We supply ready-to-fit control sets to a large maker of model helicopters and aeroplanes, which renews our agreement each year on delivery and returns. We need a mini digital position servo.

1. Volume: 50,000 a year.
2. Supply 4.8 to 6 V. At 6 V: 0.65 N m peak, and 60° in 0.09 s unloaded. It must hold 1 kg on a 20 mm horn continuously.
3. Driven range 180°. Play at the horn no more than 1.5°.
4. It must take the side pull of a 10 mm horn at peak torque. A horn forced past its range by hand, up to peak torque, must not damage it.
5. It drops from above into a tray cut-out of 36.5 × 15.5 mm, and hangs on four grommets with 4.2 mm necks, spaced 43.2 × 7.5 mm. Room: 23 mm below the tray's top face, 16 mm above it, 55 mm overall length.
6. Horns have the 25-tooth, 5.9 mm servo bore and an M3 screw.
7. The lead leaves at one end, below the tray. It is at least 150 mm long and ends in the usual three-way receiver plug at 2.54 mm pitch.
8. Mass no more than 30 g with lead.
9. It flies in rain and is splashed, but not submerged.
10. A jammed linkage must not burn it out within a minute.
11. Our repair bench must be able to change stripped gears with a screwdriver, without soldering or a press.
12. The maker is a small-drives shop. Its finest gear cutter is module 0.3, and it cannot cut a spline as fine as the horn's on a shaft.

**Design reasoning**

**What speed and torque leave open**

60° in 0.09 s is 667°/s, or 111 rpm. I choose a 12 × 13 mm coreless motor: 19,500 rpm free, 6.3 mN m stalled at 2.2 A. Speed allows a ratio of at most 19,500 / 111 = 175. If the train passes on 70%, torque needs at least 0.65 / (0.0063 × 0.7) = 147. I take 172.

An iron-cored motor loses because its rotor's inertia reaches the horn multiplied by 172², and this servo reverses all the time.

At 172:1, 0.65 N m needs 60% efficiency, or 88% a mesh. That puts 25, 88 and 310 mN m on the three intermediate gears.

**Fitting 172:1 into a 15 mm body**

The body is 36 × 15 mm, with 0.25 mm to the tray on each side. Walls of 1 mm leave 34 × 13 mm inside.

| Choice | Taken | Alternative | Why it loses |
|---|---|---|---|
| Stages | four: 8/36, 9/36, 9/36, 13/31 | three of 5.6:1 | 8-tooth pinions need 45-tooth wheels: 0.3 × 45 = 13.5 mm pitch diameter, over 13 |
| Layout | folded: first and third gear share a pin | axes in a row | centres add up to 28.9 mm; with motor and output wheel 41 mm, over 34 |
| Second gear | own pin above the motor | loose on the output shaft | a 9-tooth pinion is 3.45 mm over its tips; the shaft is about 6 mm |
| Wheels | aluminium | steel | about 1,000 mm³ × 5 mg/mm³ adds 5 g, which takes it past 30 g |
| Motor housing | aluminium | nylon | conducts heat hundreds of times worse |

Folding brings the output within 15.4 mm of the motor. The second gear sits above the motor pinion, so its wheel is a bell over a hollow tower. The tower houses the pinion and carries the second gear's pin. The first wheel reaches the motor pinion through a window in it.

**Teeth at module 0.3**

The first three meshes use module 0.3 and the last 0.4. The output mesh carries 0.65 N m / 6.2 mm = 105 N over 3.65 mm of face. Pinions are hardened steel, except the lightly loaded brass one on the motor. The two slow meshes have 25° teeth, whose blunter flanks lower the contact stress.

I still estimate nearly 900 MPa on the slow aluminium flanks at peak torque, and about 940 on the narrow second wheel's, about where 7075-T6 begins to yield. Long work at stall will wear them, and this stays open: the second wheel must be made of hardened steel, about 0.7 g more, and the life of the other two worked out.

The shared pin is 1.5 mm thick. Taken as a bare beam between its bushes, it sees 105 N at 4.0 mm and 57 N at 7.8 mm of a 9.8 mm span: 0.30 N m, or 0.9 GPa. A hardened pin, of about 2 GPa strength, takes that once; its fatigue as the load reverses is still to be calculated. At 1.2 mm the stress would double.

**Horn pull and the two bearings**

A 10 mm horn pulls with 65 N, 5.45 mm above the upper bearing's centre. The bearings stand 13.05 mm apart. With the full tooth force, 105 / cos 25° = 116 N, added in the worst direction, the upper one (6 × 10) carries 92 + 52 = 144 N and the lower (5 × 8) 27 + 64 = 91 N. The chosen makes must be rated for this.

**A spline that can't be cut here**

I buy drawn 25-tooth rod, turn a shank on it and press it into the output gear. The 3.8 mm knurl sits inside the wheel: 0.65 N m / 1.9 mm over the 39 mm² that grip is 9 MPa. A plain 4.2 mm shank above it carries the horn's pull to the upper bearing. At its shoulder, round the 2.5 mm screw core, it sees 39 MPa in bending and 51 MPa in shear. The M3 hole is blind, so water cannot pass the seal through it.

**Stops and sensing**

A dog under the output wheel meets blocks on the deck at ±100°, 10° beyond the driven range. At 0.65 N m it lands with 140 N on 3.1 mm², or 45 MPa. The potentiometer's 220° track covers the 200° between the stops. Its floating shaft grips a flatted stub through a sprung tongue, so the joint adds no play.

**Heat and water**

A stall takes 13.2 W. After 1.5 s above 0.7 A the controller holds the current to 0.7 A, which leaves 0.7² × 2.7 Ω = 1.3 W in the winding. The motor stands in a cradle of the metal case, with heat paste in its 0.1 mm gap.

The shaft's ring is squeezed 12%. Rings sit under the screw heads, the case clamps the boot, and the seams take a film of non-setting sealant.

**Pieces for 50,000 a year**

| Piece | Material | Process | What it asks of the shape |
|---|---|---|---|
| Gear cover, deck | PA6-GF30 | moulded, train seats milled | draft; in each part the seats of bearing, bush and pin open to one side, for one set-up |
| Bottom cover | PA6-GF30 | moulded | no undercuts |
| Middle case | 6061-T6 | milled from bar, anodised | inside corners of 1.6 mm or more |
| Boot | TPE | moulded | slide for the lead |
| Three wheels | 7075-T6 | turned, broached, hobbed, hard anodised | backlash that allows for the coat |
| Three pinions | 42CrMo4 | turned, hobbed, hardened | teeth turned down to key into the wheels |
| Motor pinion, bushes | brass C360 | turned, reamed; pinion hobbed | press fits |
| Output gear | 7075-T6 | turned, milled, hobbed, hard anodised | journals from one set-up |
| Spline | 7075-T6 | sawn from drawn rod, turned, knurled, tapped | separate piece with a shank |

Motor, potentiometer, bearings, pins, rings, screws and plug are bought. Label and foam pad are die cut. The control board is FR4, etched and reflowed.

**Wires**

No wire crosses the moving joint. Two run from board to motor and three to the potentiometer, with a slack loop so that it can be screwed in with the board aside. The 180 mm lead leaves through the boot.

**Assembly and gear change**

Motor, bearing, lower bush and tower pin go into the deck, and the deck onto the case. The middle pin follows, then the first, second and output gears. The third gear comes last: at neutral, a flat on the output's collar lets its wheel past. Then come the upper bearing, ring and cover. With the case turned over, the potentiometer and board go in, the motor wires are soldered, and the boot and bottom cover follow.

Four screws run from below through every layer and reach 5.4 mm into the gear cover. Undoing them should free every gear above the motor to lift off by hand; the motor's own pinion is pressed on and stays. But the output gear's largest journals, 4.999 and 5.999 mm, can be 0.007 mm over the smallest bearing bores, so they must be turned 0.01 mm smaller. The bottom cover comes free too, so the bench must hold the stack together.

For a stripped motor pinion, we stock the motor as a spare with its pinion pressed on, so the bench needs no press. It still has to solder two wires, so this need is missed. The motor wires must end in a plug instead of solder before release. The plug has to carry the 2.2 A of a stall and fit in the 2.1 mm between board and bottom cover; one has still to be found.

**Check against the brief**

| Target | Verdict |
|---|---|
| 50,000 a year | moulds and bar work suit it; capacity to be confirmed |
| 4.8 to 6 V | suits the 6 V motor, and a regulator gives the controller 3.3 V; to be tested |
| 0.65 N m | motor and ratio give it above 60% efficiency; the second wheel must change to steel, the slow aluminium flanks are near yield, and their life and the shared pin's are still to be worked out; to be tested |
| 0.09 s per 60° | 0.088 s at the motor's free speed; drag of 2% of stall torque uses up the margin; to be tested |
| 1 kg at 20 mm | needs 0.20 N m; 0.7 A gives 0.21 at 60% efficiency, a thin margin; torque and heat to be tested |
| 180° range | met: ±90° |
| Play 1.5° | about 1° estimated; to be tested |
| Side pull | the spline's shank sees 97 MPa combined, against a yield of about 500, before notch and fatigue, which need a sum; bearings and their nylon seats to be tested |
| Forced horn | 45 MPa on the stops; to be tested |
| Tray and room | sizes met: 4.2 mm slots at 43.2 × 7.5; from the tabs 20.1 mm below (limit 23) and 13.8 above (limit 16), which leaves 2.2 for the grommets' flanges; 49.4 long (limit 55). The boot stands out 5.4 mm, so the servo goes in tilted, lead end first; to be tried |
| Horn, plug, lead | met: 25 teeth on 5.9 mm, M3, 2.54 mm, 180 mm against 150, leaving one end 18 mm below the tabs |
| 30 g | specified at 29 g: 27.5 by parts and about 1.2 for the lead's three cores. The board's chips, the grease and the steel second wheel's 0.7 g come out of a thin margin; to be weighed with the lead |
| Rain | to be tested |
| Jam for a minute | relies on firmware still to be written; there is no fuse; to be tested |
| Gear change | not yet met for the four gears above the motor, supplied ready pressed together: the output gear's journals must first be turned smaller, then tried by hand; missed for the motor pinion, whose spare motor has to be soldered in |
| Shop's cutters | met: module 0.3 at the finest, spline from drawn rod; the 25° hobs are special and must be ordered |

Another weak spot is the gear cover's wall beside the output wheel, which is down to 0.8 mm. The 12.9 mm wheel and 0.2 mm of room round it leave 0.85 mm a side, less the draft, so the full 1 mm is missed there. It would take a wheel of 30 teeth. That draws the third gear 0.2 mm closer, to 2.98 mm from the output's axis, and its wheel could no longer drop past the upper journal, whose radius is 3 mm. The last two stages have to be laid out anew for it. The model below still has this thin wall, the aluminium second wheel, the tight journals and soldered motor wires without a plug.

design.py (build123d, millimetres) builds the pieces and their assembly, and ends with product, the parts list, where each made piece names the folder of its shop programs. Its other words: bodies: what moves as one, the first standing still; joins: how the copies of a body hold; joints: a tree, each at 0 in the pose drawn; stops: copies that meet at the end of a range; couples: gears, screws, belts and cables; cables: drawn only; order: each copy with the way it comes from, and how far; show: about six seconds of the product at work; yearly: how many are made in a year; spec: the ratings, loads, sizes and flows of such a product; drives: what moves each axis; tools: tool points with their payload; tolerances: datums, sizes and fits that matter, by piece. Part 1 of 2:

FILE: design.py
"""Mini digital coreless servo of 29 g: four-layer case, folded four-stage spur train, 25-tooth output."""

import math
from collections import namedtuple

from build123d import *


# ---- Case. Its four layers share one origin, the middle of the underside; +x is the cable end.
LENGTH, WIDTH, CORNER_R = 36, 15, 1
BAND_Z0, BAND_Z1, SEAM_Z = 3.5, 14.2, 17.3  # the three seams
BAND_INSET = 0.1  # the metal band stands back from the mouldings
EDGE_R, SEAM_BREAK = 0.25, 0.1
DRAFT, INNER_DRAFT = 1, 0.5
WALL, FIT = 1, 0.05  # wall of the mouldings, and play a side at their registers
SCREW_X, SCREW_Y, SCREW_HOLE = 16, 5.5, 1.9
SCREW_D, SCREW_PITCH, SCREW_L, SCREW_THREAD, SCREW_PILOT = 1.6, 0.5, 22, 7, 1.35
SCREW_HEAD_D, SCREW_HEAD_H, POST_R = 3.2, 0.6, 1.75
CROSS_D, CROSS_FOOT, CROSS_W, CROSS_DEPTH = 1.7, 0.6, 0.36, 0.8  # recess for a size 0 driver
SCREWS = [(i * SCREW_X, j * SCREW_Y) for i in (1, -1) for j in (1, -1)]

# ---- Gear cover
TAB_Z, TAB_T, TAB_SPAN, TAB_R, PRONG_R = 20.1, 2.1, 49.4, 0.7, 0.4
SLOT_X, SLOT_Y, SLOT_D, THROAT = 21.6, 3.75, 4.2, 2.5  # takes the grommets of a mini servo tray, 43.2 x 7.5
SHOULDER_Z, LEDGE_Z, ROOF_Z = 25.9, 29.2, 29.6
LEDGE_X0, LEDGE_X1, STEP_X, STEP_Z = -9.4, 9.6, -9.9, 28.4
ROOF_W, ROOF_X0, ROOF_X1, ROOF_SLOPE = 13, -14.5, 13.4, 28  # its ends lean in by this angle
BOSS_D, BOSS_Z, SHAFT_HOLE = 12.3, 30.1, 6.2
FRAME_X, FRAME_L, FRAME_RIM, FRAME_H = -7.45, 8.7, 0.55, 0.45
LABEL_L, LABEL_W, LABEL_R, LABEL_T = 6.9, 11, 1.2, 0.2
CEILING_Z, HUB_Z, HUB_D, HUB_RIB = 28.3, 26, 3.4, 0.7  # inside, and the hubs of the gear pins
RING_TIE, WHEEL_ROOM = 6, 0.2  # ties the bearing's ring to the sides; room round the output wheel
END_PLAY = 0.15  # of every gear

# The wheels are cut with this backlash; their hard anodising takes 0.025 of it. The two slow meshes have 25 degree teeth, for their aluminium flanks.
Gear = namedtuple("Gear", "module teeth pressure_angle shift backlash")
MOTOR_PINION, FIRST_WHEEL = Gear(0.3, 8, 20, 0.4, 0), Gear(0.3, 36, 20, -0.4, 0.08)
FIRST_PINION, SECOND_WHEEL = Gear(0.3, 9, 20, 0.4, 0), Gear(0.3, 36, 20, -0.4, 0.07)
SECOND_PINION, THIRD_WHEEL = Gear(0.3, 9, 25, 0.25, 0), Gear(0.3, 36, 25, -0.25, 0.05)
THIRD_PINION, OUTPUT_WHEEL = Gear(0.4, 13, 25, 0.4, 0), Gear(0.4, 31, 25, -0.4, 0.04)


def centres(pinion, wheel):
    return pinion.module * (pinion.teeth + wheel.teeth) / 2


def tip_d(gear):
    return gear.module * (gear.teeth + 2 + 2 * gear.shift)


def root_d(gear):
    return gear.module * (gear.teeth - 2.5 + 2 * gear.shift)


OUTPUT_X = 6.4
MIDDLE_X = OUTPUT_X - centres(THIRD_PINION, OUTPUT_WHEEL)  # the first and third gear share this pin
TOWER_X = MIDDLE_X - centres(FIRST_PINION, SECOND_WHEEL)  # the second gear turns on a tower above the motor
MOTOR_X = MIDDLE_X - centres(MOTOR_PINION, FIRST_WHEEL)
MIDDLE_PIN_D, MIDDLE_PIN_L, TOWER_PIN_D, TOWER_PIN_L = 1.5, 13, 1.2, 10
BUSH_D, BUSH_L, BUSH_PRESS, BUSH_PROUD = 4.5, 1.5, 0.04, 0.1  # brass, at both ends of the middle pin; they take the gears' thrust too
RUN_FIT, PUSH_FIT, PRESS_FIT, LIGHT_PRESS, LEAD_IN = 0.025, 0.005, 0.02, 0.01, 0.15
FIRST_Z, FIRST_FACE, FIRST_L = 16.2, 0.7, 2.2  # underside, width of the wheel, length of the pinion
SECOND_Z, SECOND_FACE = 17.15, 1
BELL_D, BELL_BORE, BELL_DEPTH, BELL_H = 6.8, 5.6, 3.5, 4.9  # the second wheel is a bell over the tower
SECOND_L = HUB_Z - END_PLAY - SECOND_Z - BELL_DEPTH
THIRD_Z, THIRD_FACE, THIRD_STUB_L = FIRST_Z + FIRST_L, 3.3, 3.5  # the stub stands proud, and takes the thrust
THIRD_L = HUB_Z - END_PLAY - THIRD_Z
THIRD_WHEEL_Z = THIRD_Z + THIRD_L - THIRD_STUB_L
FINE_STUB, COARSE_STUB = 3, 5.7  # the pinions' teeth are turned down to this where they key into a wheel
TOOTH_LEAD, TOOTH_LEAD_L = 0.12, 0.25  # chamfer on the end of a pinion that slides into mesh
MOTOR_PINION_Z, MOTOR_PINION_L = 15.4, 1.8
MOTOR_PINION_BORE = 0.975  # reamed; it grips the motor's shaft as H7/s6 would

# ---- Output. Nothing here cuts so fine a spline on a shaft: it is drawn rod, its knurled shank pressed into the gear's hub
SPLINE_TEETH, SPLINE_D, SPLINE_ROOT, SPLINE_LAND = 25, 5.9, 5.2, 0.14  # 25T servo spline, 5.9 mm
SPLINE_Z, SPLINE_TOP, SPLINE_CHAMFER = 29.05, 33.9, 0.35  # its shoulder on the gear's shaft, and its end
HORN_THREAD, HORN_PITCH, HORN_SINK = 3, 0.5, 3.6  # M3 horn screw
HORN_DEPTH, HORN_CORE_DEPTH = 4.6, 5.4  # blind, so that no water passes the seal
SHANK_D, SHANK_L, SHANK_ROOM = 4.2, 6.5, 0.4  # the plain part, which passes the horn's pull to the upper bearing
KNURL_D, KNURL_L, KNURL_PRESS = 3.8, 4, 0.05  # the straight knurl, which passes the torque from the wheel
Bearing = namedtuple("Bearing", "bore outside width")
LOWER_BEARING, UPPER_BEARING = Bearing(5, 8, 2), Bearing(6, 10, 2.5)  # MR85 in the deck, MR106 in the cover
LOWER_Z, UPPER_Z, GEAR_Z, GEAR_FACE = 13.4, 26.2, 18.4, 3.65
SHOULDER_D, NECK_D, COLLAR_D, COLLAR_T = 5.8, 5.9, 6.7, 0.3
COLLAR_FLAT = 3.04  # from the axis: at neutral it lets the third wheel down its pin
OUTPUT_Z, STUB_D, STUB_FLAT = 10, 3, 1.03  # the flatted stub that turns the potentiometer, tight in its socket
DOG_Z, DOG_R, DOG_W, DOG_FILLET = 15.65, 5.4, 2.4, 1.5  # the stop dog under the wheel
TRAVEL, OVERTRAVEL = 90, 10  # the controller's range each way, and how far beyond it the stops stand
SEAL_BORE, SEAL_CORD, GROOVE_D, GROOVE_W = 5, 0.6, 5.15, 0.8  # the shaft's ring and its groove under the spline's teeth
SCREW_SEAL_BORE, SCREW_SEAL_CORD, GLAND_D, GLAND_H = 1.5, 0.5, 2.4, 0.6  # the rings under the screw heads, and their room

# ---- Motor and potentiometer
MOTOR_D, MOTOR_L, MOTOR_FACE = 12, 13, BAND_Z1
NOSE_D, NOSE_H, NOSE_FIT, MOTOR_SHAFT = 4, 0.8, 0.02, 1
SHAFT_UNDER = 0.008  # the shaft is sold 0.005 to 0.011 under size
MOTOR_SCREW_Y, MOTOR_SCREW_L, MOTOR_SCREW_PITCH, MOTOR_SCREW_HOLE = 4.4, 2.5, 0.35, 1.8  # two M1.6 in its face
CAN_WALL, FRONT_T, CAP_T, AIR_GAP, CUP_T = 0.7, 1.9, 1.3, 0.2, 0.6  # inside the motor
COMMUTATOR_D, COMMUTATOR_L, SHAFT_PLAY = 1.8, 1.2, 0.03
TAG_X, TAG_Y, TAG_L, TAG_W, TAG_T, TAG_STEP = 2.5, 2.6, 2, 1.2, 0.2, 0.9  # its solder tags, in a step of the brush cap
POT_D, POT_H, POT_Z, POT_PILOT_D, POT_PILOT_H = 10, 2.2, 10.4, 7.1, 0.4
POT_HUB_D, POT_FLOAT, POT_GRIP = 5, 0.15, 0.05  # its hollow shaft floats in the body, and a sprung tongue bears on the stub's flat
TONGUE_T, TONGUE_SLIT, WIPER_D, WIPER_Z, WIPER_T = 0.4, 0.3, 8, 0.6, 0.6  # inside the potentiometer
EAR_R, EAR_ANGLE, EAR_D, EAR_T, POT_SCREW_L = 6.7, 35, 3.2, 0.6, 4
LUG_PITCH, LUG_Y, LUG_L, LUG_W, LUG_T = 1.5, 3.6, 1, 0.8, 0.3

# ---- Deck. The seats of bearing, bush and tower pin are milled in one set-up, and so are those of the cover
FLOOR_Z, CUP_D, CUP_BORE = 15.4, 10.4, 7.2  # the cup of the lower bearing hangs under the floor
LIP_T, LIP_H, LIP_GAP = 0.85, 0.85, (-11.6, 0.2)  # the gap clears the first two wheels
TOWER_D, TOWER_TOP, TOWER_SEAT, TOWER_PASS = 5.3, SECOND_Z + BELL_DEPTH, 2.55, 0.1  # the first wheel passes the tower on its way down
TOWER_ROOM_D, TOWER_ROOM_Z, NOSE_SEAT = 3.5, 17.5, 0.9
STOP_T, STOP_GAP = 3.4, 0.2  # the two blocks that the dog meets, and their room to wheel and bearing
TONGUE_H = 0.8
MIDDLE_PIN_Z, TOWER_PIN_Z = FIRST_Z - BUSH_L, TOWER_TOP - TOWER_SEAT
PIN_ROOM_H, PIN_ROOM_D = 0.25, 1.8  # the cover traps both pins
TOWER_PIN_END = TOWER_PIN_Z + TOWER_PIN_L + PIN_ROOM_H
RING_Z, BEARING_SEAT_Z = UPPER_Z + 0.2, UPPER_Z + UPPER_BEARING.width + END_PLAY  # mouth and shoulder of the upper bearing's pocket
RING_LAND, RING_RELIEF = 0.6, 0.1  # the shoulder bears on the outer ring only

# ---- Middle case, bottom cover, board
CRADLE_D, CRADLE_WALL = 12.2, 1  # the deck holds the motor; heat paste fills the play in the cradle
BAY_X, BAY_Y, NICHE_X, NICHE_Y, BAY_R = 14.2, 5.9, 16.8, 3.4, 1.8
NOTCH_R, NOTCH_H = 1.8, 0.7
BASE_T = 0.9
BOARD_X0, BOARD_X1, BOARD_Y, BOARD_T = -2.1, 14, 6.35, 1
BOARD_R, TAIL_R, BOARD_PLAY, REBATE = 1.5, 0.5, 0.1, 0.5  # the board lies in a rebate of the middle case
PAD_X, PAD_L, PAD_W, PAD_T = 4.7, 3, 12, 3  # the foam that presses it there, at its free thickness
TAIL_X, TAIL_Y = BAY_X - BAY_R - 2 * BOARD_PLAY, BAY_Y - BAY_R - 2 * BOARD_PLAY
BOARD_Z = BAND_Z0 + REBATE - BOARD_T
LEAD_PAD_X, LEAD_PAD_PITCH, MOTOR_PAD_X = 12.3, 1.7, -0.6
POT_PAD_X, POT_PAD_Y, POT_PAD_PITCH, WIRE_HOLE = 9.4, 5, 1.4, 0.6

# ---- Boot and lead
LEAD_Z, LEAD_D = 2.1, 1.1
WIRE_D = 0.7
BOOT_FLANGE_W, BOOT_FLANGE_H, BOOT_FLANGE_T = 6.4, 3.9, 1
BOOT_L, BOOT_ROOT, BOOT_TIP, BOOT_R = 5.4, (5.6, 3.4), (4.6, 2.35), 0.3
BOOT_NECK, BOOT_KEY_W, BOOT_KEY_FOOT, BOOT_KEY_T, NECK_LEAD = 4.7, 7, 5.8, 1.5, 0.4  # the key catches behind the bottom cover's wall
BOOT_HOOK_W, BOOT_HOOK_H = 4.2, 1.4  # and its hook behind that of the middle case
BOOT_SQUEEZE = 0.4  # the case closes the neck by this much each way, onto the lead: seal and strain relief
LOOP_Z, LOOP_Y, LOOP_R, LOOP_STEP = 6.35, -2.5, 2.3, 0.75  # slack of the potentiometer's wires, to screw it in with the board aside
TURN_X, TURN_R, COIL_X, COIL_R, PLUG_X = 28, 6.25, -7, 8, -18  # the 180 mm lead lies coiled behind the case
PLUG_L, PLUG_W, PLUG_T, PLUG_PITCH = 14, 7.9, 2.7, 2.54  # JR receiver plug
PLUG_BEVEL, CRIMP_ROOM, PIN_ROOM, LATCH_WINDOW = 0.6, (2, 1.6, 1.5), (6, 0.9, 0.9), (3, 1.5, 0.6)

UP = (Align.CENTER, Align.CENTER, Align.MIN)
DOWN = (Align.CENTER, Align.CENTER, Align.MAX)


def level(z, way=1):
    """The level plane at z, looking up or (way -1) down."""
    return Plane((0, 0, z), x_dir=(1, 0, 0), z_dir=(0, 0, way))


def polar(r, angle):
    return r * math.cos(angle), r * math.sin(angle)


def tan(degrees):
    return math.tan(math.radians(degrees))


EARS = [polar(EAR_R, math.radians(EAR_ANGLE + turn)) for turn in (0, 180)]
MOTOR_SCREWS = [(0, side * MOTOR_SCREW_Y) for side in (1, -1)]


def tooth_outline(gear, cut_to=None, tight=0.0):
    """Involute teeth with one on +x; cut_to turns their tips down, and tight takes that much off all round."""
    pressure = math.radians(gear.pressure_angle)
    pitch_r = gear.module * gear.teeth / 2
    base, root, tip = pitch_r * math.cos(pressure), root_d(gear) / 2, (cut_to or tip_d(gear)) / 2 - tight
    foot = max(base, root + 0.3 * gear.module)
    thickness = gear.module * (math.pi / 2 + 2 * gear.shift * math.tan(pressure)) - gear.backlash - 2 * tight

    def half(r):
        roll = math.acos(min(base / r, 1))
        return thickness / (2 * pitch_r) + math.tan(pressure) - pressure - math.tan(roll) + roll

    step, middle = 2 * math.pi / gear.teeth, (foot + tip) / 2
    gap = step / 2 - half(foot)
    with BuildSketch(mode=Mode.PRIVATE) as teeth:
        with BuildLine():
            for at in (k * step for k in range(gear.teeth)):
                ThreePointArc(*(polar(r, at - half(r)) for r in (foot, middle, tip)))
                ThreePointArc(polar(tip, at - half(tip)), polar(tip, at), polar(tip, at + half(tip)))
                ThreePointArc(*(polar(r, at + half(r)) for r in (tip, middle, foot)))
                floor = [polar(root, at + step / 2 + side * gap * 0.3) for side in (-1, 1)]
                knees = [polar(root + (foot - root) * 0.3, at + step / 2 + side * gap * 0.82) for side in (-1, 1)]
                ThreePointArc(polar(foot, at + half(foot)), knees[0], floor[0])
                ThreePointArc(floor[0], polar(root, at + step / 2), floor[1])
                ThreePointArc(floor[1], knees[1], polar(foot, at + step - half(foot)))
        make_face()
    return teeth.sketch


def star_pilot(pinion):
    """The drill that goes before the broach of a wheel's star-shaped hole."""
    return math.ceil(root_d(pinion) * 10 + 1) / 10


def star_outline(pinion, stub):
    """The hole that grips a pinion by its stub teeth."""
    with BuildSketch(mode=Mode.PRIVATE) as star:
        add(tooth_outline(pinion, stub, PRESS_FIT / 2))
        Circle(star_pilot(pinion) / 2)
    return star.sketch


def spline_corners():
    step = 2 * math.pi / SPLINE_TEETH
    top, foot = SPLINE_LAND / SPLINE_D, step / 2 - SPLINE_LAND / SPLINE_ROOT
    tooth = ((SPLINE_ROOT, -foot), (SPLINE_D, -top), (SPLINE_D, top), (SPLINE_ROOT, foot))
    return [polar(d / 2, k * step + angle) for k in range(SPLINE_TEETH) for d, angle in tooth]


def drafted(outline, z, to, angle):
    """A prism of that outline from z to another level, its sides leaning in by the angle."""
    with BuildPart(mode=Mode.PRIVATE) as prism:
        with BuildSketch(level(z)):
            add(outline)
        extrude(amount=to - z)
        draft([f for f in prism.faces() if abs(f.normal_at().Z) < 0.5], level(z, to - z), angle)
    return prism.part


def case_outline(inset=0.0, radius=CORNER_R):
    with BuildSketch(mode=Mode.PRIVATE) as outline:
        RectangleRounded(LENGTH - 2 * inset, WIDTH - 2 * inset, radius)
    return outline.sketch


def pocket(z, to, wall=WALL):
    """The drafted inside of a moulding, between its four screw posts, from its mouth at z to its floor."""
    lean = abs(to - z) * tan(INNER_DRAFT)
    with BuildPart(mode=Mode.PRIVATE) as room:
        add(drafted(case_outline(wall, EDGE_R / 2), z, to, INNER_DRAFT))
        with Locations(*(Plane((*at, z), z_dir=(0, 0, to - z)) for at in SCREWS)):
            Cone(POST_R, POST_R + lean, abs(to - z), align=UP, mode=Mode.SUBTRACT)
    return room.part


def tongue_outline():
    """Tongues of deck and bottom cover, which enter the niche and the bay's corners of the middle case."""
    with BuildSketch(mode=Mode.PRIVATE) as tongues:
        with Locations((BAY_R - NICHE_X, 0)):
            SlotOverall(2 * (NICHE_Y - FIT), 2 * (BAY_R - FIT), rotation=90)
            SlotOverall(2 * (NICHE_Y - FIT - LIP_T), 2 * (BAY_R - FIT - LIP_T), rotation=90, mode=Mode.SUBTRACT)
        with Locations(*((BAY_X - BAY_R, side * (BAY_Y - BAY_R)) for side in (1, -1))):
            Circle(BAY_R - FIT)
        Rectangle(2 * (BAY_X - BAY_R), WIDTH, mode=Mode.SUBTRACT)
        Rectangle(2 * (NICHE_X - BAY_R), 2 * (BAY_Y - BAY_R), mode=Mode.SUBTRACT)
    return tongues.sketch


def lead_in(z, d, at, way, size=2 * LEAD_IN):
    """Countersinks the mouth of a hole of that diameter; way is 1 where the hole runs upward."""
    with Locations(Plane((*at, z), z_dir=(0, 0, way))):
        Cone(d / 2 + size, d / 2, size, align=UP, mode=Mode.SUBTRACT)


def shoulder_profile(drop=0.0):
    """The cover's side view, without the raised roof."""
    end = LENGTH / 2
    return [(-end, SEAM_Z - 1), (end, SEAM_Z - 1), (end, SHOULDER_Z - drop), (LEDGE_X1, LEDGE_Z - drop),
            (LEDGE_X0, LEDGE_Z - drop), (STEP_X, STEP_Z - drop), (-end, SHOULDER_Z - drop)]


def roof_block(wall=0.0, top=ROOF_Z):
    """The raised roof, or with a wall the room inside it."""
    foot = SHOULDER_Z - 2 * wall
    with BuildPart(mode=Mode.PRIVATE) as block:
        for z in (foot, top):
            run = (ROOF_Z - z) * tan(ROOF_SLOPE) - wall
            with BuildSketch(level(z)):
                with Locations(((ROOF_X0 + ROOF_X1) / 2, 0)):
                    RectangleRounded(ROOF_X1 - ROOF_X0 + 2 * run, ROOF_W - 2 * wall + 2 * (ROOF_Z - z) * tan(DRAFT), 0.4)
        loft(ruled=True)
        fillet(block.edges().group_by(Axis.Z)[-1], EDGE_R)
    return block.part


def cover_room():
    with BuildPart(mode=Mode.PRIVATE) as room:
        plan = add(pocket(SEAM_Z, CEILING_Z))
        with BuildSketch(Plane.XZ):
            Polygon(*shoulder_profile(drop=1.1 * WALL), align=None)
        extrude(amount=WIDTH, both=True, mode=Mode.INTERSECT)
        add(roof_block(1.1 * WALL, CEILING_Z))
        add(plan, mode=Mode.INTERSECT)
    return room.part


def make_gear_cover():
    with BuildPart() as cover:
        # body, with sloping shoulders and the raised roof
        add(drafted(case_outline(), TAB_Z, LEDGE_Z, DRAFT))
        with BuildSketch(Plane.XZ):
            Polygon(*shoulder_profile(), align=None)
        extrude(amount=WIDTH, both=True, mode=Mode.INTERSECT)
        rim = [e for e in cover.edges() if e.bounding_box().min.Z > SHOULDER_Z - 0.1 and e.bounding_box().size.Y < WIDTH - 1]
        fillet(rim, EDGE_R)
        add(roof_block())
        add(drafted(case_outline(), TAB_Z, SEAM_Z, INNER_DRAFT))

        # mounting tabs, each with two open slots
        with BuildSketch(mode=Mode.PRIVATE) as tabs:
            RectangleRounded(TAB_SPAN, WIDTH, TAB_R)
            with GridLocations(2 * SLOT_X, 2 * SLOT_Y, 2, 2):
                Circle(SLOT_D / 2, mode=Mode.SUBTRACT)
            with GridLocations(TAB_SPAN, 2 * SLOT_Y, 2, 2):
                Rectangle(TAB_SPAN - 2 * SLOT_X, THROAT, mode=Mode.SUBTRACT)
            fillet([v for v in tabs.vertices() if abs(v.X) > SLOT_X + 1 and abs(v.Y) < SLOT_Y + THROAT / 2 + 0.1], PRONG_R)
        with BuildPart():
            plate = add(drafted(tabs.sketch, TAB_Z, TAB_Z + TAB_T, DRAFT))
            fillet(plate.edges().group_by(Axis.Z)[-1], EDGE_R / 2)

        # boss round the shaft, frame round the label
        with Locations((OUTPUT_X, 0, ROOF_Z)):
            Cylinder(BOSS_D / 2, BOSS_Z - ROOF_Z, align=UP)
        fillet(cover.edges().group_by(Axis.Z)[-1], EDGE_R / 2)
        with BuildSketch(level(LEDGE_Z)):
            with Locations((FRAME_X, 0)):
                RectangleRounded(FRAME_L, ROOF_W, EDGE_R)
        extrude(amount=ROOF_Z + FRAME_H - LEDGE_Z)
        with BuildSketch(level(ROOF_Z)):
            with Locations((FRAME_X, 0)):
                RectangleRounded(FRAME_L - 2 * FRAME_RIM, ROOF_W - 2 * FRAME_RIM, EDGE_R)
        extrude(amount=FRAME_H, mode=Mode.SUBTRACT)

        # gear room, hollowed further beside the output wheel, with the hubs of both pins and the bearing's ring
        add(cover_room(), mode=Mode.SUBTRACT)
        wheel_r, wheel_h = tip_d(OUTPUT_WHEEL) / 2 + WHEEL_ROOM, THIRD_WHEEL_Z + END_PLAY - SEAM_Z
        with Locations((OUTPUT_X, 0, SEAM_Z)):
            Cone(wheel_r + wheel_h * tan(INNER_DRAFT) / 2, wheel_r - wheel_h * tan(INNER_DRAFT) / 2, wheel_h, align=UP, mode=Mode.SUBTRACT)
        for x, z, d in ((MIDDLE_X, HUB_Z + BUSH_PROUD, BUSH_D + 2 * WALL), (TOWER_X, HUB_Z, HUB_D)):
            with BuildSketch(level(z)):
                with Locations((x, 0)):
                    Circle(d / 2)
            extrude(amount=CEILING_Z - z + 0.2, taper=-DRAFT)
        with BuildSketch(level(RING_Z)):
            with Locations((OUTPUT_X, 0)):
                Circle(UPPER_BEARING.outside / 2 + WALL)
                Rectangle(RING_TIE, WIDTH - 1.6 * WALL)
            with Locations(((TOWER_X + OUTPUT_X) / 2, 0)):
                Rectangle(OUTPUT_X - TOWER_X, WALL)
            with Locations((MIDDLE_X, 0), (TOWER_X, 0)):  # the last two meshes push the hubs sideways
                Rectangle(HUB_RIB, WIDTH - 1.6 * WALL)
        extrude(amount=CEILING_Z - UPPER_Z)

        # bearing pocket, a sliding fit; relief for the inner ring; the bore that the shaft's ring seals in, with its lead-in
        bore, hole, seat, relief = UPPER_BEARING.outside / 2 + PUSH_FIT, SHAFT_HOLE / 2, BEARING_SEAT_Z, BEARING_SEAT_Z + RING_RELIEF
        with BuildSketch(Plane.XZ.move(Pos(OUTPUT_X, 0, 0))):
            Polygon((0, RING_Z), (bore + 0.2, RING_Z), (bore, RING_Z + 2 * LEAD_IN), (bore, seat), (bore - RING_LAND, seat), (bore - RING_LAND, relief),
                    (hole + LEAD_IN, relief), (hole, relief + 2 * LEAD_IN), (hole, BOSS_Z), (0, BOSS_Z), align=None)
        revolve(axis=Axis((OUTPUT_X, 0, 0), (0, 0, 1)), mode=Mode.SUBTRACT)

        # seats of the bush and the tower pin, pilot holes of the case screws
        with Locations((MIDDLE_X, 0, HUB_Z)):
            Cylinder(BUSH_D / 2, BUSH_L, align=UP, mode=Mode.SUBTRACT)
            Cylinder(PIN_ROOM_D / 2, MIDDLE_PIN_Z + MIDDLE_PIN_L + PIN_ROOM_H - HUB_Z, align=UP, mode=Mode.SUBTRACT)
        with Locations((TOWER_X, 0, HUB_Z)):
            Cylinder(TOWER_PIN_D / 2, TOWER_PIN_END - HUB_Z, align=UP, mode=Mode.SUBTRACT)
        lead_in(HUB_Z, TOWER_PIN_D, (TOWER_X, 0), 1)
        for at in SCREWS:
            with Locations((*at, SEAM_Z)):
                Cylinder(SCREW_PILOT / 2, SHOULDER_Z - WALL / 2 - SEAM_Z, align=UP, mode=Mode.SUBTRACT)
            lead_in(SEAM_Z, SCREW_PILOT, at, 1)
    return cover.part


def tower_room():
    """The room of the motor's pinion; its core also forms the window that the first wheel reaches through."""
    height = TOWER_ROOM_Z - MOTOR_FACE
    with BuildPart(mode=Mode.PRIVATE) as room:
        with Locations((MOTOR_X, 0, MOTOR_FACE)):
            Cone(TOWER_ROOM_D / 2 + height * tan(3), TOWER_ROOM_D / 2, height, align=UP)
    return room.part


def stop_outline():
    """The two blocks on the deck; each has a flat face on which the dog's flank lands."""
    with BuildSketch(mode=Mode.PRIVATE) as stops:
        for side, behind in ((1, Align.MIN), (-1, Align.MAX)):
            with Locations(Location((OUTPUT_X, 0, 0), side * (TRAVEL + OVERTRAVEL))):
                with Locations((0, side * DOG_W / 2)):
                    Rectangle(WIDTH / 2, STOP_T, align=(Align.MIN, behind))
        Rectangle(LENGTH, WIDTH - 2 * (WALL + FIT) - LIP_T, mode=Mode.INTERSECT)
        for x, d in ((OUTPUT_X, LOWER_BEARING.outside), (MIDDLE_X, tip_d(FIRST_WHEEL))):
            with Locations((x, 0)):
                Circle(d / 2 + STOP_GAP, mode=Mode.SUBTRACT)
    return stops.sketch


def make_gear_deck():
    with BuildPart() as deck:
        # tray with a rim; its broken edge draws the seam to the gear cover
        add(drafted(case_outline(), BAND_Z1, SEAM_Z, INNER_DRAFT))
        chamfer(deck.edges().group_by(Axis.Z)[-1], SEAM_BREAK)
        add(pocket(SEAM_Z, FLOOR_Z, 1.1 * WALL), mode=Mode.SUBTRACT)

        # lips that locate the gear cover, tongues that locate the deck on the middle case
        with BuildSketch(level(FLOOR_Z)):
            Rectangle(LENGTH - 2 * (WALL + FIT), WIDTH - 2 * (WALL + FIT))
            Rectangle(LENGTH - 2 * (WALL + FIT + LIP_T), WIDTH - 2 * (WALL + FIT + LIP_T), mode=Mode.SUBTRACT)
            with Locations(*SCREWS):
                Rectangle(2 * POST_R + 2, 2 * POST_R + 2, mode=Mode.SUBTRACT)
            with Locations((sum(LIP_GAP) / 2, 0)):
                Rectangle(LIP_GAP[1] - LIP_GAP[0], WIDTH, mode=Mode.SUBTRACT)
        extrude(amount=SEAM_Z + LIP_H - FLOOR_Z)
        chamfer(deck.edges().group_by(Axis.Z)[-1], EDGE_R)
        with BuildSketch(level(BAND_Z1 - TONGUE_H)):
            add(tongue_outline())
        extrude(amount=TONGUE_H)
        chamfer(deck.edges().group_by(Axis.Z)[0], EDGE_R)

        # tower over the motor pinion, which carries the second gear's pin; it is cut back flat for the first wheel from top to bottom
        height, passage = TOWER_TOP - FLOOR_Z, tip_d(FIRST_WHEEL) / 2 + TOWER_PASS
        with BuildPart():
            with Locations((TOWER_X, 0, FLOOR_Z)):
                Cone(TOWER_D / 2, TOWER_D / 2 - height * tan(DRAFT), height, align=UP)
            split(bisect_by=Plane((MIDDLE_X - passage, 0, FLOOR_Z + height / 2), z_dir=(-1, 0, -tan(INNER_DRAFT))))
        with Locations((TOWER_X, 0, TOWER_TOP)):
            Cylinder((TOWER_PIN_D - LIGHT_PRESS) / 2, TOWER_SEAT, align=DOWN, mode=Mode.SUBTRACT)

        # motor: room of the pinion, seat of the nose, screw holes
        add(tower_room(), mode=Mode.SUBTRACT)
        with Locations((MOTOR_X, 0, MOTOR_FACE)):
            Cylinder((NOSE_D + NOSE_FIT) / 2, NOSE_SEAT, align=UP, mode=Mode.SUBTRACT)
            with Locations(*MOTOR_SCREWS):
                Cylinder(MOTOR_SCREW_HOLE / 2, FLOOR_Z - MOTOR_FACE, align=UP, mode=Mode.SUBTRACT)
        lead_in(MOTOR_FACE, NOSE_D + NOSE_FIT, (MOTOR_X, 0), 1, LEAD_IN)

        # boss of the middle pin's bush, end stops
        with Locations((MIDDLE_X, 0, FLOOR_Z)):
            Cone(BUSH_D / 2 + 1.3 * WALL, BUSH_D / 2 + WALL, FIRST_Z - BUSH_PROUD - FLOOR_Z, align=UP)
        with Locations((MIDDLE_X, 0, MIDDLE_PIN_Z)):
            Cylinder(BUSH_D / 2, BUSH_L, align=UP, mode=Mode.SUBTRACT)
        with BuildSketch(level(FLOOR_Z)):
            add(stop_outline())
        extrude(amount=SEAM_Z + LIP_H - FLOOR_Z)

        # cup of the lower bearing, whose bore centres the potentiometer too, and the posts of that
        with Locations((OUTPUT_X, 0, POT_Z + POT_H)):
            Cone(CUP_D / 2, CUP_D / 2 + 0.05, BAND_Z1 - POT_Z - POT_H, align=UP)
            Cylinder(CUP_BORE / 2, WALL, align=UP, mode=Mode.SUBTRACT)
        with Locations((OUTPUT_X, 0, LOWER_Z)):
            Cylinder((LOWER_BEARING.outside - LIGHT_PRESS) / 2, FLOOR_Z - LOWER_Z, align=UP, mode=Mode.SUBTRACT)
        lead_in(FLOOR_Z, LOWER_BEARING.outside - LIGHT_PRESS, (OUTPUT_X, 0), -1, LEAD_IN)
        with Locations(*((OUTPUT_X + x, y, POT_Z) for x, y in EARS)):
            Cone(EAR_D / 2 - 0.05, EAR_D / 2, BAND_Z1 - POT_Z, align=UP)
            Cylinder(SCREW_PILOT / 2, POT_SCREW_L, align=UP, mode=Mode.SUBTRACT)

        # holes of the case screws
        with Locations(*((*at, BAND_Z1) for at in SCREWS)):
            Cylinder(SCREW_HOLE / 2, SEAM_Z - BAND_Z1, align=UP, mode=Mode.SUBTRACT)
    return deck.part


def bay_outline():
    """The middle case's room for board and potentiometer."""
    with BuildSketch(mode=Mode.PRIVATE) as bay:
        with Locations((MOTOR_X, 0)):
            Rectangle(BAY_X - MOTOR_X, 2 * BAY_Y, align=(Align.MIN, Align.CENTER))
            Rectangle(NICHE_X - MOTOR_X, 2 * NICHE_Y, align=(Align.MIN, Align.CENTER))
            Circle(MOTOR_D / 2 + CRADLE_WALL, mode=Mode.SUBTRACT)
        inward = [v for v in bay.vertices() if abs(v.X - BAY_X) < 0.01 and abs(v.Y) < BAY_Y - 1]
        fillet(inward, 0.6)
        fillet([v for v in bay.vertices() if abs(v.Y) > BAY_Y - 0.01 or v.X > NICHE_X - 0.01], BAY_R)
    return bay.sketch


def niche_outline():
    """The opening beside the cradle, which takes a tongue at each end."""
    with BuildSketch(mode=Mode.PRIVATE) as niche:
        with Locations(((MOTOR_X - NICHE_X) / 2, 0)):
            RectangleRounded(NICHE_X + MOTOR_X, 2 * NICHE_Y, BAY_R)
    return niche.sketch


def rebate_outline(more=0.0):
    """The board's bed in the underside of the middle case."""
    play = BOARD_PLAY + more
    with BuildSketch(mode=Mode.PRIVATE) as rebate:
        with Locations(((BOARD_X0 + TAIL_X) / 2, 0)):
            RectangleRounded(TAIL_X - BOARD_X0 + 2 * play, 2 * (BOARD_Y + play), BOARD_R + play)
    return rebate.sketch


def make_middle_case():
    with BuildPart() as case:
        with BuildSketch(level(BAND_Z0)):
            add(case_outline(BAND_INSET))
            add(bay_outline(), mode=Mode.SUBTRACT)
            add(niche_outline(), mode=Mode.SUBTRACT)
            with Locations((MOTOR_X, 0)):
                Circle(CRADLE_D / 2, mode=Mode.SUBTRACT)
        extrude(amount=BAND_Z1 - BAND_Z0)
        with Locations(*((*at, BAND_Z1) for at in SCREWS)):
            Hole(SCREW_HOLE / 2)
        lead_in(BAND_Z1, CRADLE_D, (MOTOR_X, 0), -1)
        with BuildSketch(level(BAND_Z0)):
            add(rebate_outline())
        extrude(amount=REBATE, mode=Mode.SUBTRACT)
        add(drafted(rebate_outline(LEAD_IN), BAND_Z0, BAND_Z0 + LEAD_IN, 45), mode=Mode.SUBTRACT)
    return case.part


def boot_notch():
    """The notch in the bottom cover's end wall, flared at its mouth."""
    half = [(BOOT_NECK / 2, BASE_T), (BOOT_NECK / 2, BAND_Z0 - 2 * NECK_LEAD), (BOOT_NECK / 2 + NECK_LEAD, BAND_Z0)]
    with BuildPart(mode=Mode.PRIVATE) as notch:
        with BuildSketch(Plane.YZ.offset(LENGTH / 2)):
            Polygon(*half, *((-y, z) for y, z in reversed(half)), align=None)
        extrude(amount=WALL + 0.1, both=True)
    return notch.part


def make_bottom_cover():
    with BuildPart() as base:
        add(drafted(case_outline(), BAND_Z0, 0, DRAFT))
        fillet(base.edges().group_by(Axis.Z)[0], EDGE_R)
        add(pocket(BAND_Z0, BASE_T), mode=Mode.SUBTRACT)

        # corners relieved for the screw heads, and backed inside
        with BuildSketch(level(BASE_T)):
            with Locations(*SCREWS):
                Circle(NOTCH_R + 0.75)
            Rectangle(LENGTH - WALL, WIDTH - WALL, mode=Mode.INTERSECT)
        extrude(amount=NOTCH_H)
        with BuildSketch(mode=Mode.PRIVATE) as notches:
            with Locations(*((x + math.copysign(NOTCH_R, x), y + math.copysign(NOTCH_R, y)) for x, y in SCREWS)):
                RectangleRounded(4 * NOTCH_R + 0.4, 4 * NOTCH_R + 0.4, NOTCH_R + 0.2)
        for notch in notches.faces():
            add(drafted(notch, 0, NOTCH_H, 15), mode=Mode.SUBTRACT)

        # tongues that locate it on the middle case, on their feet
        with BuildSketch(level(BASE_T)):
            with Locations((BAY_X - BAY_R, 0)):
                Rectangle(SCREW_X - POST_R + 0.8 - BAY_X + BAY_R, 2 * BAY_Y - FIT, align=(Align.MIN, Align.CENTER))
            Rectangle(LENGTH, 2 * (BAY_Y - BAY_R), mode=Mode.SUBTRACT)
            with Locations((BAY_R - NICHE_X, 0)):
                Rectangle(LENGTH / 2 - WALL / 2 - NICHE_X + BAY_R, 2 * SCREW_Y, align=(Align.MAX, Align.CENTER))
            with Locations((MOTOR_X, 0)):
                Circle(CRADLE_D / 2 + LEAD_IN, mode=Mode.SUBTRACT)
        extrude(amount=BAND_Z0 - BASE_T)
        with BuildSketch(level(BAND_Z0)):
            add(tongue_outline())
        extrude(amount=TONGUE_H)
        chamfer(base.edges().group_by(Axis.Z)[-1], EDGE_R)

        # notch of the boot, screw holes with the glands of their rings
        add(boot_notch(), mode=Mode.SUBTRACT)
        with Locations(*((*at, NOTCH_H) for at in SCREWS)):
            Cylinder(SCREW_HOLE / 2, BAND_Z0, align=UP, mode=Mode.SUBTRACT)
            Cylinder(GLAND_D / 2, GLAND_H, align=UP, mode=Mode.SUBTRACT)
    return base.part


def make_boot():
    """Its origin lies on the lead's axis, in the outer face of the case."""
    foot, wall_h, back = BASE_T - LEAD_Z, BAND_Z0 - BASE_T, -WALL - FIT - BOOT_KEY_T

    def section(x, width, height, radius=BOOT_R, above=0.0):
        with BuildSketch(Plane.YZ.offset(x), mode=Mode.PRIVATE) as cut:
            with Locations((0, foot + above + height / 2)):
                RectangleRounded(width, height, radius)
        return cut.sketch

    with BuildPart() as boot:
        # rounded flange and tapered nose
        extrude(section(0, BOOT_FLANGE_W, BOOT_FLANGE_H, 2 * BOOT_R), BOOT_FLANGE_T)
        fillet(boot.edges().group_by(Axis.X)[-1], BOOT_R)
        loft([section(BOOT_FLANGE_T - BOOT_R, *BOOT_ROOT), section(BOOT_L, *BOOT_TIP)])

        # neck, and the key behind it: narrow between the backings of the screws' reliefs, wide above them, with a hook on top
        extrude(section(0, BOOT_NECK + BOOT_SQUEEZE, wall_h + BOOT_SQUEEZE), -WALL - FIT)
        extrude(section(back, BOOT_KEY_FOOT, wall_h), BOOT_KEY_T)
        extrude(section(back, BOOT_KEY_W, wall_h - NOTCH_H, above=NOTCH_H), BOOT_KEY_T)
        extrude(section(back, BOOT_HOOK_W, wall_h + BOOT_HOOK_H), NICHE_X - 2 * FIT - LENGTH / 2 - back)
        with BuildSketch(Plane.YZ):
            RectangleRounded(3 * LEAD_D, LEAD_D, BOOT_R)
        extrude(amount=BOOT_L, both=True, mode=Mode.SUBTRACT)
    return boot.part


def make_board_pad():
    with BuildPart() as pad:
        with BuildSketch():
            RectangleRounded(PAD_L, PAD_W, TAIL_R)
        extrude(amount=PAD_T)
    return pad.part


def make_pin_bush():
    with BuildPart() as bush:
        Cylinder((BUSH_D + BUSH_PRESS) / 2, BUSH_L, align=UP)
        chamfer(bush.edges().filter_by(GeomType.CIRCLE), LEAD_IN)
        with Locations((0, 0, BUSH_L)):
            Hole((MIDDLE_PIN_D + PUSH_FIT) / 2)
        lead_in(BUSH_L, MIDDLE_PIN_D + PUSH_FIT, (0, 0), -1, LEAD_IN)
        lead_in(0, MIDDLE_PIN_D + PUSH_FIT, (0, 0), 1, LEAD_IN)
    return bush.part


def make_label():
    with BuildPart() as label:
        with BuildSketch():
            RectangleRounded(LABEL_L, LABEL_W, LABEL_R)
        extrude(amount=LABEL_T)
    return label.part


def pinion(gear, length, bore, stub=None, stub_from=0.0, stub_to=0.0):
    with BuildPart() as part:
        extrude(tooth_outline(gear), length)
        if stub:
            with BuildSketch(level(stub_from)):
                Circle(tip_d(gear))
                Circle(stub / 2, mode=Mode.SUBTRACT)
            extrude(amount=stub_to - stub_from, mode=Mode.SUBTRACT)
        tip, (end, way) = tip_d(gear) / 2, (0, 1) if stub_from else (length, -1)
        with BuildSketch(Plane.XZ):
            Polygon((tip - TOOTH_LEAD, end), (tip + TOOTH_LEAD, end), (tip + TOOTH_LEAD, end + 2 * way * TOOTH_LEAD_L), align=None)
        revolve(axis=Axis.Z, mode=Mode.SUBTRACT)
        with Locations((0, 0, length)):
            Hole(bore / 2)
    return part.part


def wheel(gear, face, keyed_to, stub):
    with BuildPart() as part:
        with BuildSketch():
            add(tooth_outline(gear))
            add(star_outline(keyed_to, stub), mode=Mode.SUBTRACT)
        extrude(amount=face)
    return part.part


def make_motor_pinion():
    return pinion(MOTOR_PINION, MOTOR_PINION_L, MOTOR_PINION_BORE)


def make_first_pinion():
    return pinion(FIRST_PINION, FIRST_L, MIDDLE_PIN_D + RUN_FIT, FINE_STUB, 0, FIRST_FACE)


def make_second_pinion():
    return pinion(SECOND_PINION, SECOND_L, TOWER_PIN_D + RUN_FIT, FINE_STUB, 0, BELL_H - BELL_DEPTH)


def make_third_pinion():
    return pinion(THIRD_PINION, THIRD_L, MIDDLE_PIN_D + RUN_FIT, COARSE_STUB, THIRD_L - THIRD_STUB_L, THIRD_L)


def make_first_wheel():
    return wheel(FIRST_WHEEL, FIRST_FACE, FIRST_PINION, FINE_STUB)


def make_second_wheel():
    with BuildPart() as bell:
        extrude(tooth_outline(SECOND_WHEEL), SECOND_FACE)
        Cylinder(BELL_D / 2, BELL_H, align=UP)
        chamfer(bell.edges().group_by(Axis.Z)[-1], 2 * LEAD_IN)
        Cylinder(BELL_BORE / 2, BELL_DEPTH, align=UP, mode=Mode.SUBTRACT)
        extrude(star_outline(SECOND_PINION, FINE_STUB), BELL_H, mode=Mode.SUBTRACT)
    return bell.part


def make_third_wheel():
    return wheel(THIRD_WHEEL, THIRD_FACE, THIRD_PINION, COARSE_STUB)


def dog_outline():
    """What is left of the hub under the wheel: the shaft and the stop dog."""
    with BuildSketch(mode=Mode.PRIVATE) as dog:
        Rectangle(DOG_R + 1, DOG_W, align=(Align.MIN, Align.CENTER))
        Circle(DOG_R, mode=Mode.INTERSECT)
        Circle(SHOULDER_D / 2)
        fillet([v for v in dog.vertices() if 0 < v.X < SHOULDER_D / 2], DOG_FILLET)
    return dog.sketch


def gear_shaft_profile():
    """(diameter, z) of the output gear as turned: from the stub up to the wheel's rim, and from there up to the shaft's end."""
    lower, upper, tip = LOWER_BEARING.bore - PUSH_FIT, UPPER_BEARING.bore - PUSH_FIT, tip_d(OUTPUT_WHEEL)
    seat, wheel_top, collar = LOWER_Z + LOWER_BEARING.width, GEAR_Z + GEAR_FACE, UPPER_Z - COLLAR_T
    under = [(STUB_D - 4 * LEAD_IN, OUTPUT_Z), (STUB_D, OUTPUT_Z + 2 * LEAD_IN), (STUB_D, LOWER_Z - 2 * LEAD_IN), (lower - 4 * LEAD_IN, LOWER_Z - 2 * LEAD_IN),
             (lower, LOWER_Z), (lower, seat), (SHOULDER_D, seat), (SHOULDER_D, DOG_Z), (2 * DOG_R, DOG_Z), (2 * DOG_R, GEAR_Z), (tip, GEAR_Z)]
    over = [(tip, wheel_top), (NECK_D, wheel_top), (NECK_D, collar), (COLLAR_D, collar), (COLLAR_D, UPPER_Z), (upper, UPPER_Z),
            (upper, SPLINE_Z - 2 * LEAD_IN), (upper - 2 * LEAD_IN, SPLINE_Z)]
    return under, over


def socket_profile():
    """(diameter, depth) of the gear's stepped bore, which takes the spline's shank."""
    return [(SHANK_D + 2 * LEAD_IN, 0), (SHANK_D, LEAD_IN), (SHANK_D, SHANK_L + LEAD_IN), (KNURL_D, SHANK_L + SHANK_ROOM), (KNURL_D, SHANK_L + KNURL_L + SHANK_ROOM)]


def shank_profile():
    """(diameter, z) of the spline's turned end, from the knurl's tip to the teeth; z = 0 is its shoulder."""
    knurl, shank, end = KNURL_D + KNURL_PRESS, SHANK_D - PUSH_FIT, -SHANK_L - KNURL_L
    return [(knurl - 2 * LEAD_IN, end), (knurl, end + 2 * LEAD_IN), (knurl, -SHANK_L), (shank, 2 * LEAD_IN - SHANK_L), (shank, 0), (GROOVE_D, 0), (GROOVE_D, GROOVE_W)]


def make_output_gear():
    """Its origin lies in the end of the stub."""
    under, over = gear_shaft_profile()
    socket = [(d, SPLINE_Z - depth) for d, depth in socket_profile()]
    with BuildPart() as output:
        # shaft with both journals and the socket of the spline
        with BuildSketch(Plane.XZ):
            outline = [(0, OUTPUT_Z), *under[:-3], (SHOULDER_D, GEAR_Z + GEAR_FACE), *over[1:], *socket, (0, socket[-1][1])]
            Polygon(*((d / 2, z - OUTPUT_Z) for d, z in outline), align=None)
        revolve(axis=Axis.Z)

        # wheel and stop dog
        for sketch, z, to in ((tooth_outline(OUTPUT_WHEEL), GEAR_Z, GEAR_Z + GEAR_FACE), (dog_outline(), DOG_Z, GEAR_Z)):
            with BuildSketch(level(z - OUTPUT_Z)):
                add(sketch)
                Circle(LOWER_BEARING.bore / 2, mode=Mode.SUBTRACT)
            extrude(amount=to - z)

        # flats on the stub and on the collar
        for flat, z, to in ((STUB_FLAT, OUTPUT_Z, LOWER_Z - 2 * LEAD_IN), (COLLAR_FLAT, UPPER_Z - COLLAR_T, UPPER_Z)):
            with BuildSketch(level(z - OUTPUT_Z)):
                with Locations((-flat, 0)):
                    Rectangle(1, COLLAR_D, align=(Align.MAX, Align.CENTER))
            extrude(amount=to - z, mode=Mode.SUBTRACT)
    return output.part


def make_output_spline():
    """Its origin lies in the shoulder that seats on the gear's shaft."""
    top, shank = SPLINE_TOP - SPLINE_Z, shank_profile()
    with BuildPart() as spline:
        with BuildSketch(level(GROOVE_W)):
            Polygon(*spline_corners(), align=None)
        extrude(amount=top - GROOVE_W)
        with BuildSketch(Plane.XZ):
            Polygon((SPLINE_D / 2 - SPLINE_CHAMFER, top), (SPLINE_D, top), (SPLINE_D, top - SPLINE_CHAMFER - SPLINE_D / 2), align=None)
        revolve(axis=Axis.Z, mode=Mode.SUBTRACT)
        with BuildSketch(Plane.XZ):
            Polygon((0, shank[0][1]), *((d / 2, z) for d, z in shank), (0, GROOVE_W), align=None)
        revolve(axis=Axis.Z)
        with Locations((0, 0, top)):
            CounterSinkHole(HORN_THREAD / 2, HORN_SINK / 2, HORN_DEPTH, counter_sink_angle=90)
            Hole((HORN_THREAD - HORN_PITCH) / 2, HORN_CORE_DEPTH)
    return spline.part


# ---- Bought parts


def bearing_ring(bearing, outer):
    section = (bearing.outside - bearing.bore) / 2
    inside, outside = (bearing.bore / 2 + 0.33 * section, bearing.outside / 2) if outer else (bearing.bore / 2, bearing.bore / 2 + 0.27 * section)
    with BuildPart() as ring:
        with BuildSketch(Plane.XZ) as profile:
            with Locations((inside, 0)):
                Rectangle(outside - inside, bearing.width, align=(Align.MIN, Align.MIN))
            chamfer(profile.vertices().group_by(Axis.X)[-1 if outer else 0], 0.1)
            if outer:
                with Locations((inside, 0), (inside, bearing.width)):
                    Rectangle(0.8 * section, 0.3, mode=Mode.SUBTRACT)
        revolve(axis=Axis.Z)
    return ring.part


def make_lower_bearing_inner_ring():
    return bearing_ring(LOWER_BEARING, False)


def make_lower_bearing_outer_ring():
    return bearing_ring(LOWER_BEARING, True)


def make_upper_bearing_inner_ring():
    return bearing_ring(UPPER_BEARING, False)


def make_upper_bearing_outer_ring():
    return bearing_ring(UPPER_BEARING, True)


def dowel(d, length):
    with BuildPart() as pin:
        Cylinder(d / 2, length, align=UP)
        chamfer(pin.edges().filter_by(GeomType.CIRCLE), d / 10)
    return pin.part


def make_middle_pin():
    return dowel(MIDDLE_PIN_D, MIDDLE_PIN_L)


def make_tower_pin():
    return dowel(TOWER_PIN_D, TOWER_PIN_L)


def screw(length):
    """A screw with a low cross-recessed head."""
    with BuildPart() as part:
        Cylinder(SCREW_D / 2, length, align=DOWN)
        chamfer(part.edges().group_by(Axis.Z)[0], 0.25)
        Cylinder(SCREW_HEAD_D / 2, SCREW_HEAD_H, align=UP)
        fillet(part.edges().group_by(Axis.Z)[-1], 0.2)
        for turn in (0, 90):
            with BuildSketch(Plane.XZ.rotated((0, 0, turn))):
                floor = SCREW_HEAD_H - CROSS_DEPTH
                Polygon((-CROSS_D / 2, SCREW_HEAD_H), (-CROSS_FOOT / 2, floor), (CROSS_FOOT / 2, floor), (CROSS_D / 2, SCREW_HEAD_H), align=None)
            extrude(amount=CROSS_W / 2, both=True, mode=Mode.SUBTRACT)
    return part.part


def make_case_screw():
    return screw(SCREW_L)


def make_potentiometer_screw():
    return screw(POT_SCREW_L)


def make_motor_screw():
    return screw(MOTOR_SCREW_L)


def o_ring(bore, cord):
    with BuildPart() as ring:
        Torus((bore + cord) / 2, cord / 2)
    return ring.part


def make_shaft_seal():
    return o_ring(SEAL_BORE, SEAL_CORD)


def make_screw_seal():
    return o_ring(SCREW_SEAL_BORE, SCREW_SEAL_CORD)

def make_motor_stator():
    """Steel can, tapped front plate with the nose, brush cap with its tags, and the magnet on its tube; the front face lies on z = 0."""
    inside, floor = MOTOR_D / 2 - CAN_WALL, CAP_T - MOTOR_L
    magnet, end = inside - CUP_T - 2 * AIR_GAP, floor + COMMUTATOR_L + CUP_T + 2 * AIR_GAP
    front = -FRONT_T - AIR_GAP
    with BuildPart() as stator:
        Cylinder(MOTOR_D / 2, MOTOR_L, align=DOWN)
        fillet(stator.edges().group_by(Axis.Z)[-1], 0.4)
        chamfer(stator.edges().group_by(Axis.Z)[0], 0.2)
        Cylinder(NOSE_D / 2, NOSE_H, align=UP)
        chamfer(stator.edges().group_by(Axis.Z)[-1], LEAD_IN)
        with BuildSketch(Plane.XZ):  # the air gap and the commutator's room
            Polygon((0, floor), (inside, floor), (inside, front), (magnet, front), (magnet, end), (0, end), align=None)
        revolve(axis=Axis.Z, mode=Mode.SUBTRACT)
        with Locations((0, 0, NOSE_H)):  # open at the back, where an anvil backs the shaft as the pinion is pressed on
            Hole((MOTOR_SHAFT - SHAFT_UNDER + SHAFT_PLAY) / 2)
        with Locations(*MOTOR_SCREWS):
            Cylinder(SCREW_D / 2, FRONT_T, align=DOWN, mode=Mode.SUBTRACT)
        with Locations((TAG_X, 0, -MOTOR_L)):
            Box(MOTOR_D, MOTOR_D, TAG_STEP, align=(Align.MIN, Align.CENTER, Align.MIN), mode=Mode.SUBTRACT)
        with Locations(*((TAG_X, side * TAG_Y, TAG_STEP - MOTOR_L) for side in (1, -1))):
            Box(TAG_L, TAG_W, TAG_T, align=(Align.MIN, Align.CENTER, Align.MAX))
    return stator.part


def make_motor_rotor():
    """Shaft, commutator and the ironless cup winding."""
    top, shaft = MOTOR_PINION_Z + MOTOR_PINION_L - MOTOR_FACE, (MOTOR_SHAFT - SHAFT_UNDER) / 2
    cup, rim, foot = MOTOR_D / 2 - CAN_WALL - AIR_GAP, -FRONT_T - 2 * AIR_GAP, CAP_T - MOTOR_L + AIR_GAP
    disc = foot + COMMUTATOR_L
    with BuildPart() as rotor:
        with BuildSketch(Plane.XZ):
            Polygon((0, foot), (COMMUTATOR_D / 2, foot), (COMMUTATOR_D / 2, disc), (cup, disc), (cup, rim), (cup - CUP_T, rim),
                    (cup - CUP_T, disc + CUP_T), (shaft, disc + CUP_T), (shaft, top), (0, top), align=None)
        revolve(axis=Axis.Z)
        chamfer(rotor.edges().group_by(Axis.Z)[-1], LEAD_IN)
    return rotor.part


def make_potentiometer_body():
    """The upper face of its ears lies on z = 0."""
    with BuildPart() as pot:
        Cylinder(POT_D / 2, POT_H, align=UP)
        chamfer(pot.edges().group_by(Axis.Z)[-1], 0.3)
        Cylinder(POT_PILOT_D / 2, POT_H + POT_PILOT_H, align=UP)
        chamfer(pot.edges().group_by(Axis.Z)[-1], LEAD_IN)
        with BuildSketch():
            Circle(POT_D / 2)
            SlotCenterToCenter(2 * EAR_R, EAR_D, rotation=EAR_ANGLE)
            with Locations(*EARS):
                Circle(SCREW_HOLE / 2, mode=Mode.SUBTRACT)
        extrude(amount=-EAR_T)
        with Locations((0, 0, POT_H + POT_PILOT_H)):
            Hole(POT_HUB_D / 2 + POT_FLOAT)
        with Locations((0, 0, WIPER_Z - POT_FLOAT)):
            Cylinder(WIPER_D / 2 + POT_FLOAT, WIPER_T + 2 * POT_FLOAT, align=UP, mode=Mode.SUBTRACT)
        with Locations((0, LUG_Y, -EAR_T)):
            with GridLocations(LUG_PITCH, 0, 3, 1):
                Box(LUG_W, LUG_T, LUG_L, align=DOWN)
    return pot.part


def make_potentiometer_shaft():
    """The hollow acetal shaft with the wiper's disc; the flat of its bore is a sprung tongue."""
    tongue = STUB_FLAT - POT_GRIP
    with BuildPart() as shaft:
        Cylinder(POT_HUB_D / 2, POT_H + POT_PILOT_H, align=UP)
        with Locations((0, 0, WIPER_Z)):
            Cylinder(WIPER_D / 2, WIPER_T, align=UP)
        with BuildSketch():
            Circle((STUB_D + PRESS_FIT) / 2)
            with Locations((-tongue, 0)):
                Rectangle(STUB_D, STUB_D, align=(Align.MAX, Align.CENTER), mode=Mode.SUBTRACT)
            with Locations((-tongue - TONGUE_T, 0)):
                Rectangle(TONGUE_SLIT, STUB_D, align=(Align.MAX, Align.CENTER))
        extrude(amount=POT_H + POT_PILOT_H, mode=Mode.SUBTRACT)
        lead_in(POT_H + POT_PILOT_H, 2 * tongue, (0, 0), -1, STUB_D / 2 - tongue + LEAD_IN)
    return shaft.part


def board_corners():
    half = [(BOARD_X0, BOARD_Y), (TAIL_X, BOARD_Y), (TAIL_X, TAIL_Y), (BOARD_X1, TAIL_Y)]
    return [(x, -y) for x, y in half] + half[::-1]


def make_control_board():
    with BuildPart() as board:
        with BuildSketch() as outline:
            Polygon(*board_corners(), align=None)
            fillet([v for v in outline.vertices() if abs(v.Y) < BOARD_Y - TAIL_R], TAIL_R)
            fillet([v for v in outline.vertices() if abs(v.Y) > BOARD_Y - TAIL_R], BOARD_R)
        extrude(amount=BOARD_T)
        with Locations((POT_PAD_X, POT_PAD_Y, BOARD_T)):
            with GridLocations(POT_PAD_PITCH, 0, 3, 1):
                Hole(WIRE_HOLE / 2)
    return board.part


def make_plug():
    """The lead enters at x = 0; two bevels key it in the receiver."""
    with BuildPart() as plug:
        Box(PLUG_L, PLUG_W, PLUG_T, align=(Align.MAX, Align.CENTER, Align.MIN))
        chamfer(plug.edges().filter_by(Axis.X).group_by(Axis.Z)[0], PLUG_BEVEL)
        with Locations((0, 0, PLUG_T / 2)):
            with GridLocations(0, PLUG_PITCH, 1, 3):
                Box(*CRIMP_ROOM, align=(Align.MAX, Align.CENTER, Align.CENTER), mode=Mode.SUBTRACT)
        with Locations((-PLUG_L, 0, PLUG_T / 2)):
            with GridLocations(0, PLUG_PITCH, 1, 3):
                Box(*PIN_ROOM, align=(Align.MIN, Align.CENTER, Align.CENTER), mode=Mode.SUBTRACT)
        with Locations((-PLUG_L / 2, 0, PLUG_T)):
            with GridLocations(0, PLUG_PITCH, 1, 3):
                Box(*LATCH_WINDOW, mode=Mode.SUBTRACT)
    return plug.part


# ---- Wiring


def lead_core(k):
    """Core k (-1, 0, 1) from its pad under the board through the boot and round the coil to the plug."""
    off, lie, y = k * LEAD_D, LEAD_D / 2 + 0.02, 2 * TURN_R
    way = [((LEAD_PAD_X, k * LEAD_PAD_PITCH, BOARD_Z - LEAD_D / 2), (1, 0, 0)),
           ((BOARD_X1, k * (LEAD_PAD_PITCH + LEAD_D) / 2, BOARD_Z - LEAD_D / 2), (1, -k / 5, 0)),
           ((LENGTH / 2 - WALL - BOOT_KEY_T - FIT, off, LEAD_Z), (1, 0, 0)),
           ((LENGTH / 2 + BOOT_L, off, LEAD_Z), (1, 0, 0)),
           ((TURN_X, off, LEAD_Z - 0.3), (1, 0, -0.15)),
           ((TURN_X + TURN_R - off, TURN_R, lie + 0.2), (0, 1, -0.05)),
           ((TURN_X, y - off, lie), (-1, 0, 0))]
    for quarter in range(9):
        turn = quarter * math.pi / 2
        x_way, y_way = math.sin(turn), math.cos(turn)
        rise = max(quarter - 2, 0) * LEAD_D / 2 if quarter < 4 else LEAD_D + (quarter - 4) * LEAD_D / 4
        way.append(((COIL_X - (COIL_R + off) * x_way, y + COIL_R - (COIL_R + off) * y_way, lie + rise), (-y_way, x_way, 0)))
    way.append(((PLUG_X - CRIMP_ROOM[0], y - k * PLUG_PITCH, PLUG_T / 2), (-1, 0, 0)))
    return [["case", list(at), list(heading)] for at, heading in way]


def motor_wire(side):
    """Tag and pad both lie open under the case until the bottom cover goes on."""
    z = MOTOR_FACE - MOTOR_L + TAG_STEP - TAG_T - WIRE_D / 2
    return [["case", [MOTOR_X + TAG_X + TAG_L / 2, side * TAG_Y, z], [1, 0, 0]],
            ["case", [MOTOR_X + MOTOR_D / 2 - 1, side * TAG_Y, z], [1, 0, 0]],
            ["case", [MOTOR_PAD_X, side * TAG_Y, BOARD_Z - WIRE_D / 2], [1, 0, 0.1]]]


def sensor_wire(k):
    """From its lug round a level loop in the bay to its hole in the board; each wire has a height of its own."""
    lug, hole, z = OUTPUT_X + k * LUG_PITCH, POT_PAD_X + k * POT_PAD_PITCH, LOOP_Z + k * LOOP_STEP
    way = [((lug, LUG_Y, POT_Z - EAR_T - LUG_L), (0, 0, -1)),
           ((lug, LUG_Y - LOOP_R - (1 - k) * LOOP_STEP, z), (0, -1, 0)),
           ((lug, LOOP_Y, z), (0, -1, 0)),
           ((lug + LOOP_R, LOOP_Y - LOOP_R, z), (1, 0, 0)),
           ((lug + 2 * LOOP_R, LOOP_Y, z), (0, 1, 0)),
           ((hole, POT_PAD_Y - LOOP_R - (1 + k) * LOOP_STEP, z), (0, 1, 0)),
           ((hole, POT_PAD_Y, BOARD_Z + BOARD_T), (0, 0, -1))]
    return [["case", list(at), list(heading)] for at, heading in way]


if __name__ == "__main__":
    HEAD_DOWN, HALF_TURN, HALF_TOOTH = (180, 0, 0), (0, 0, 180), (0, 0, 180 / MOTOR_PINION.teeth)
    case_screw, screw_seal, potentiometer_screw = make_case_screw(), make_screw_seal(), make_potentiometer_screw()
    motor_screw, pin_bush = make_motor_screw(), make_pin_bush()
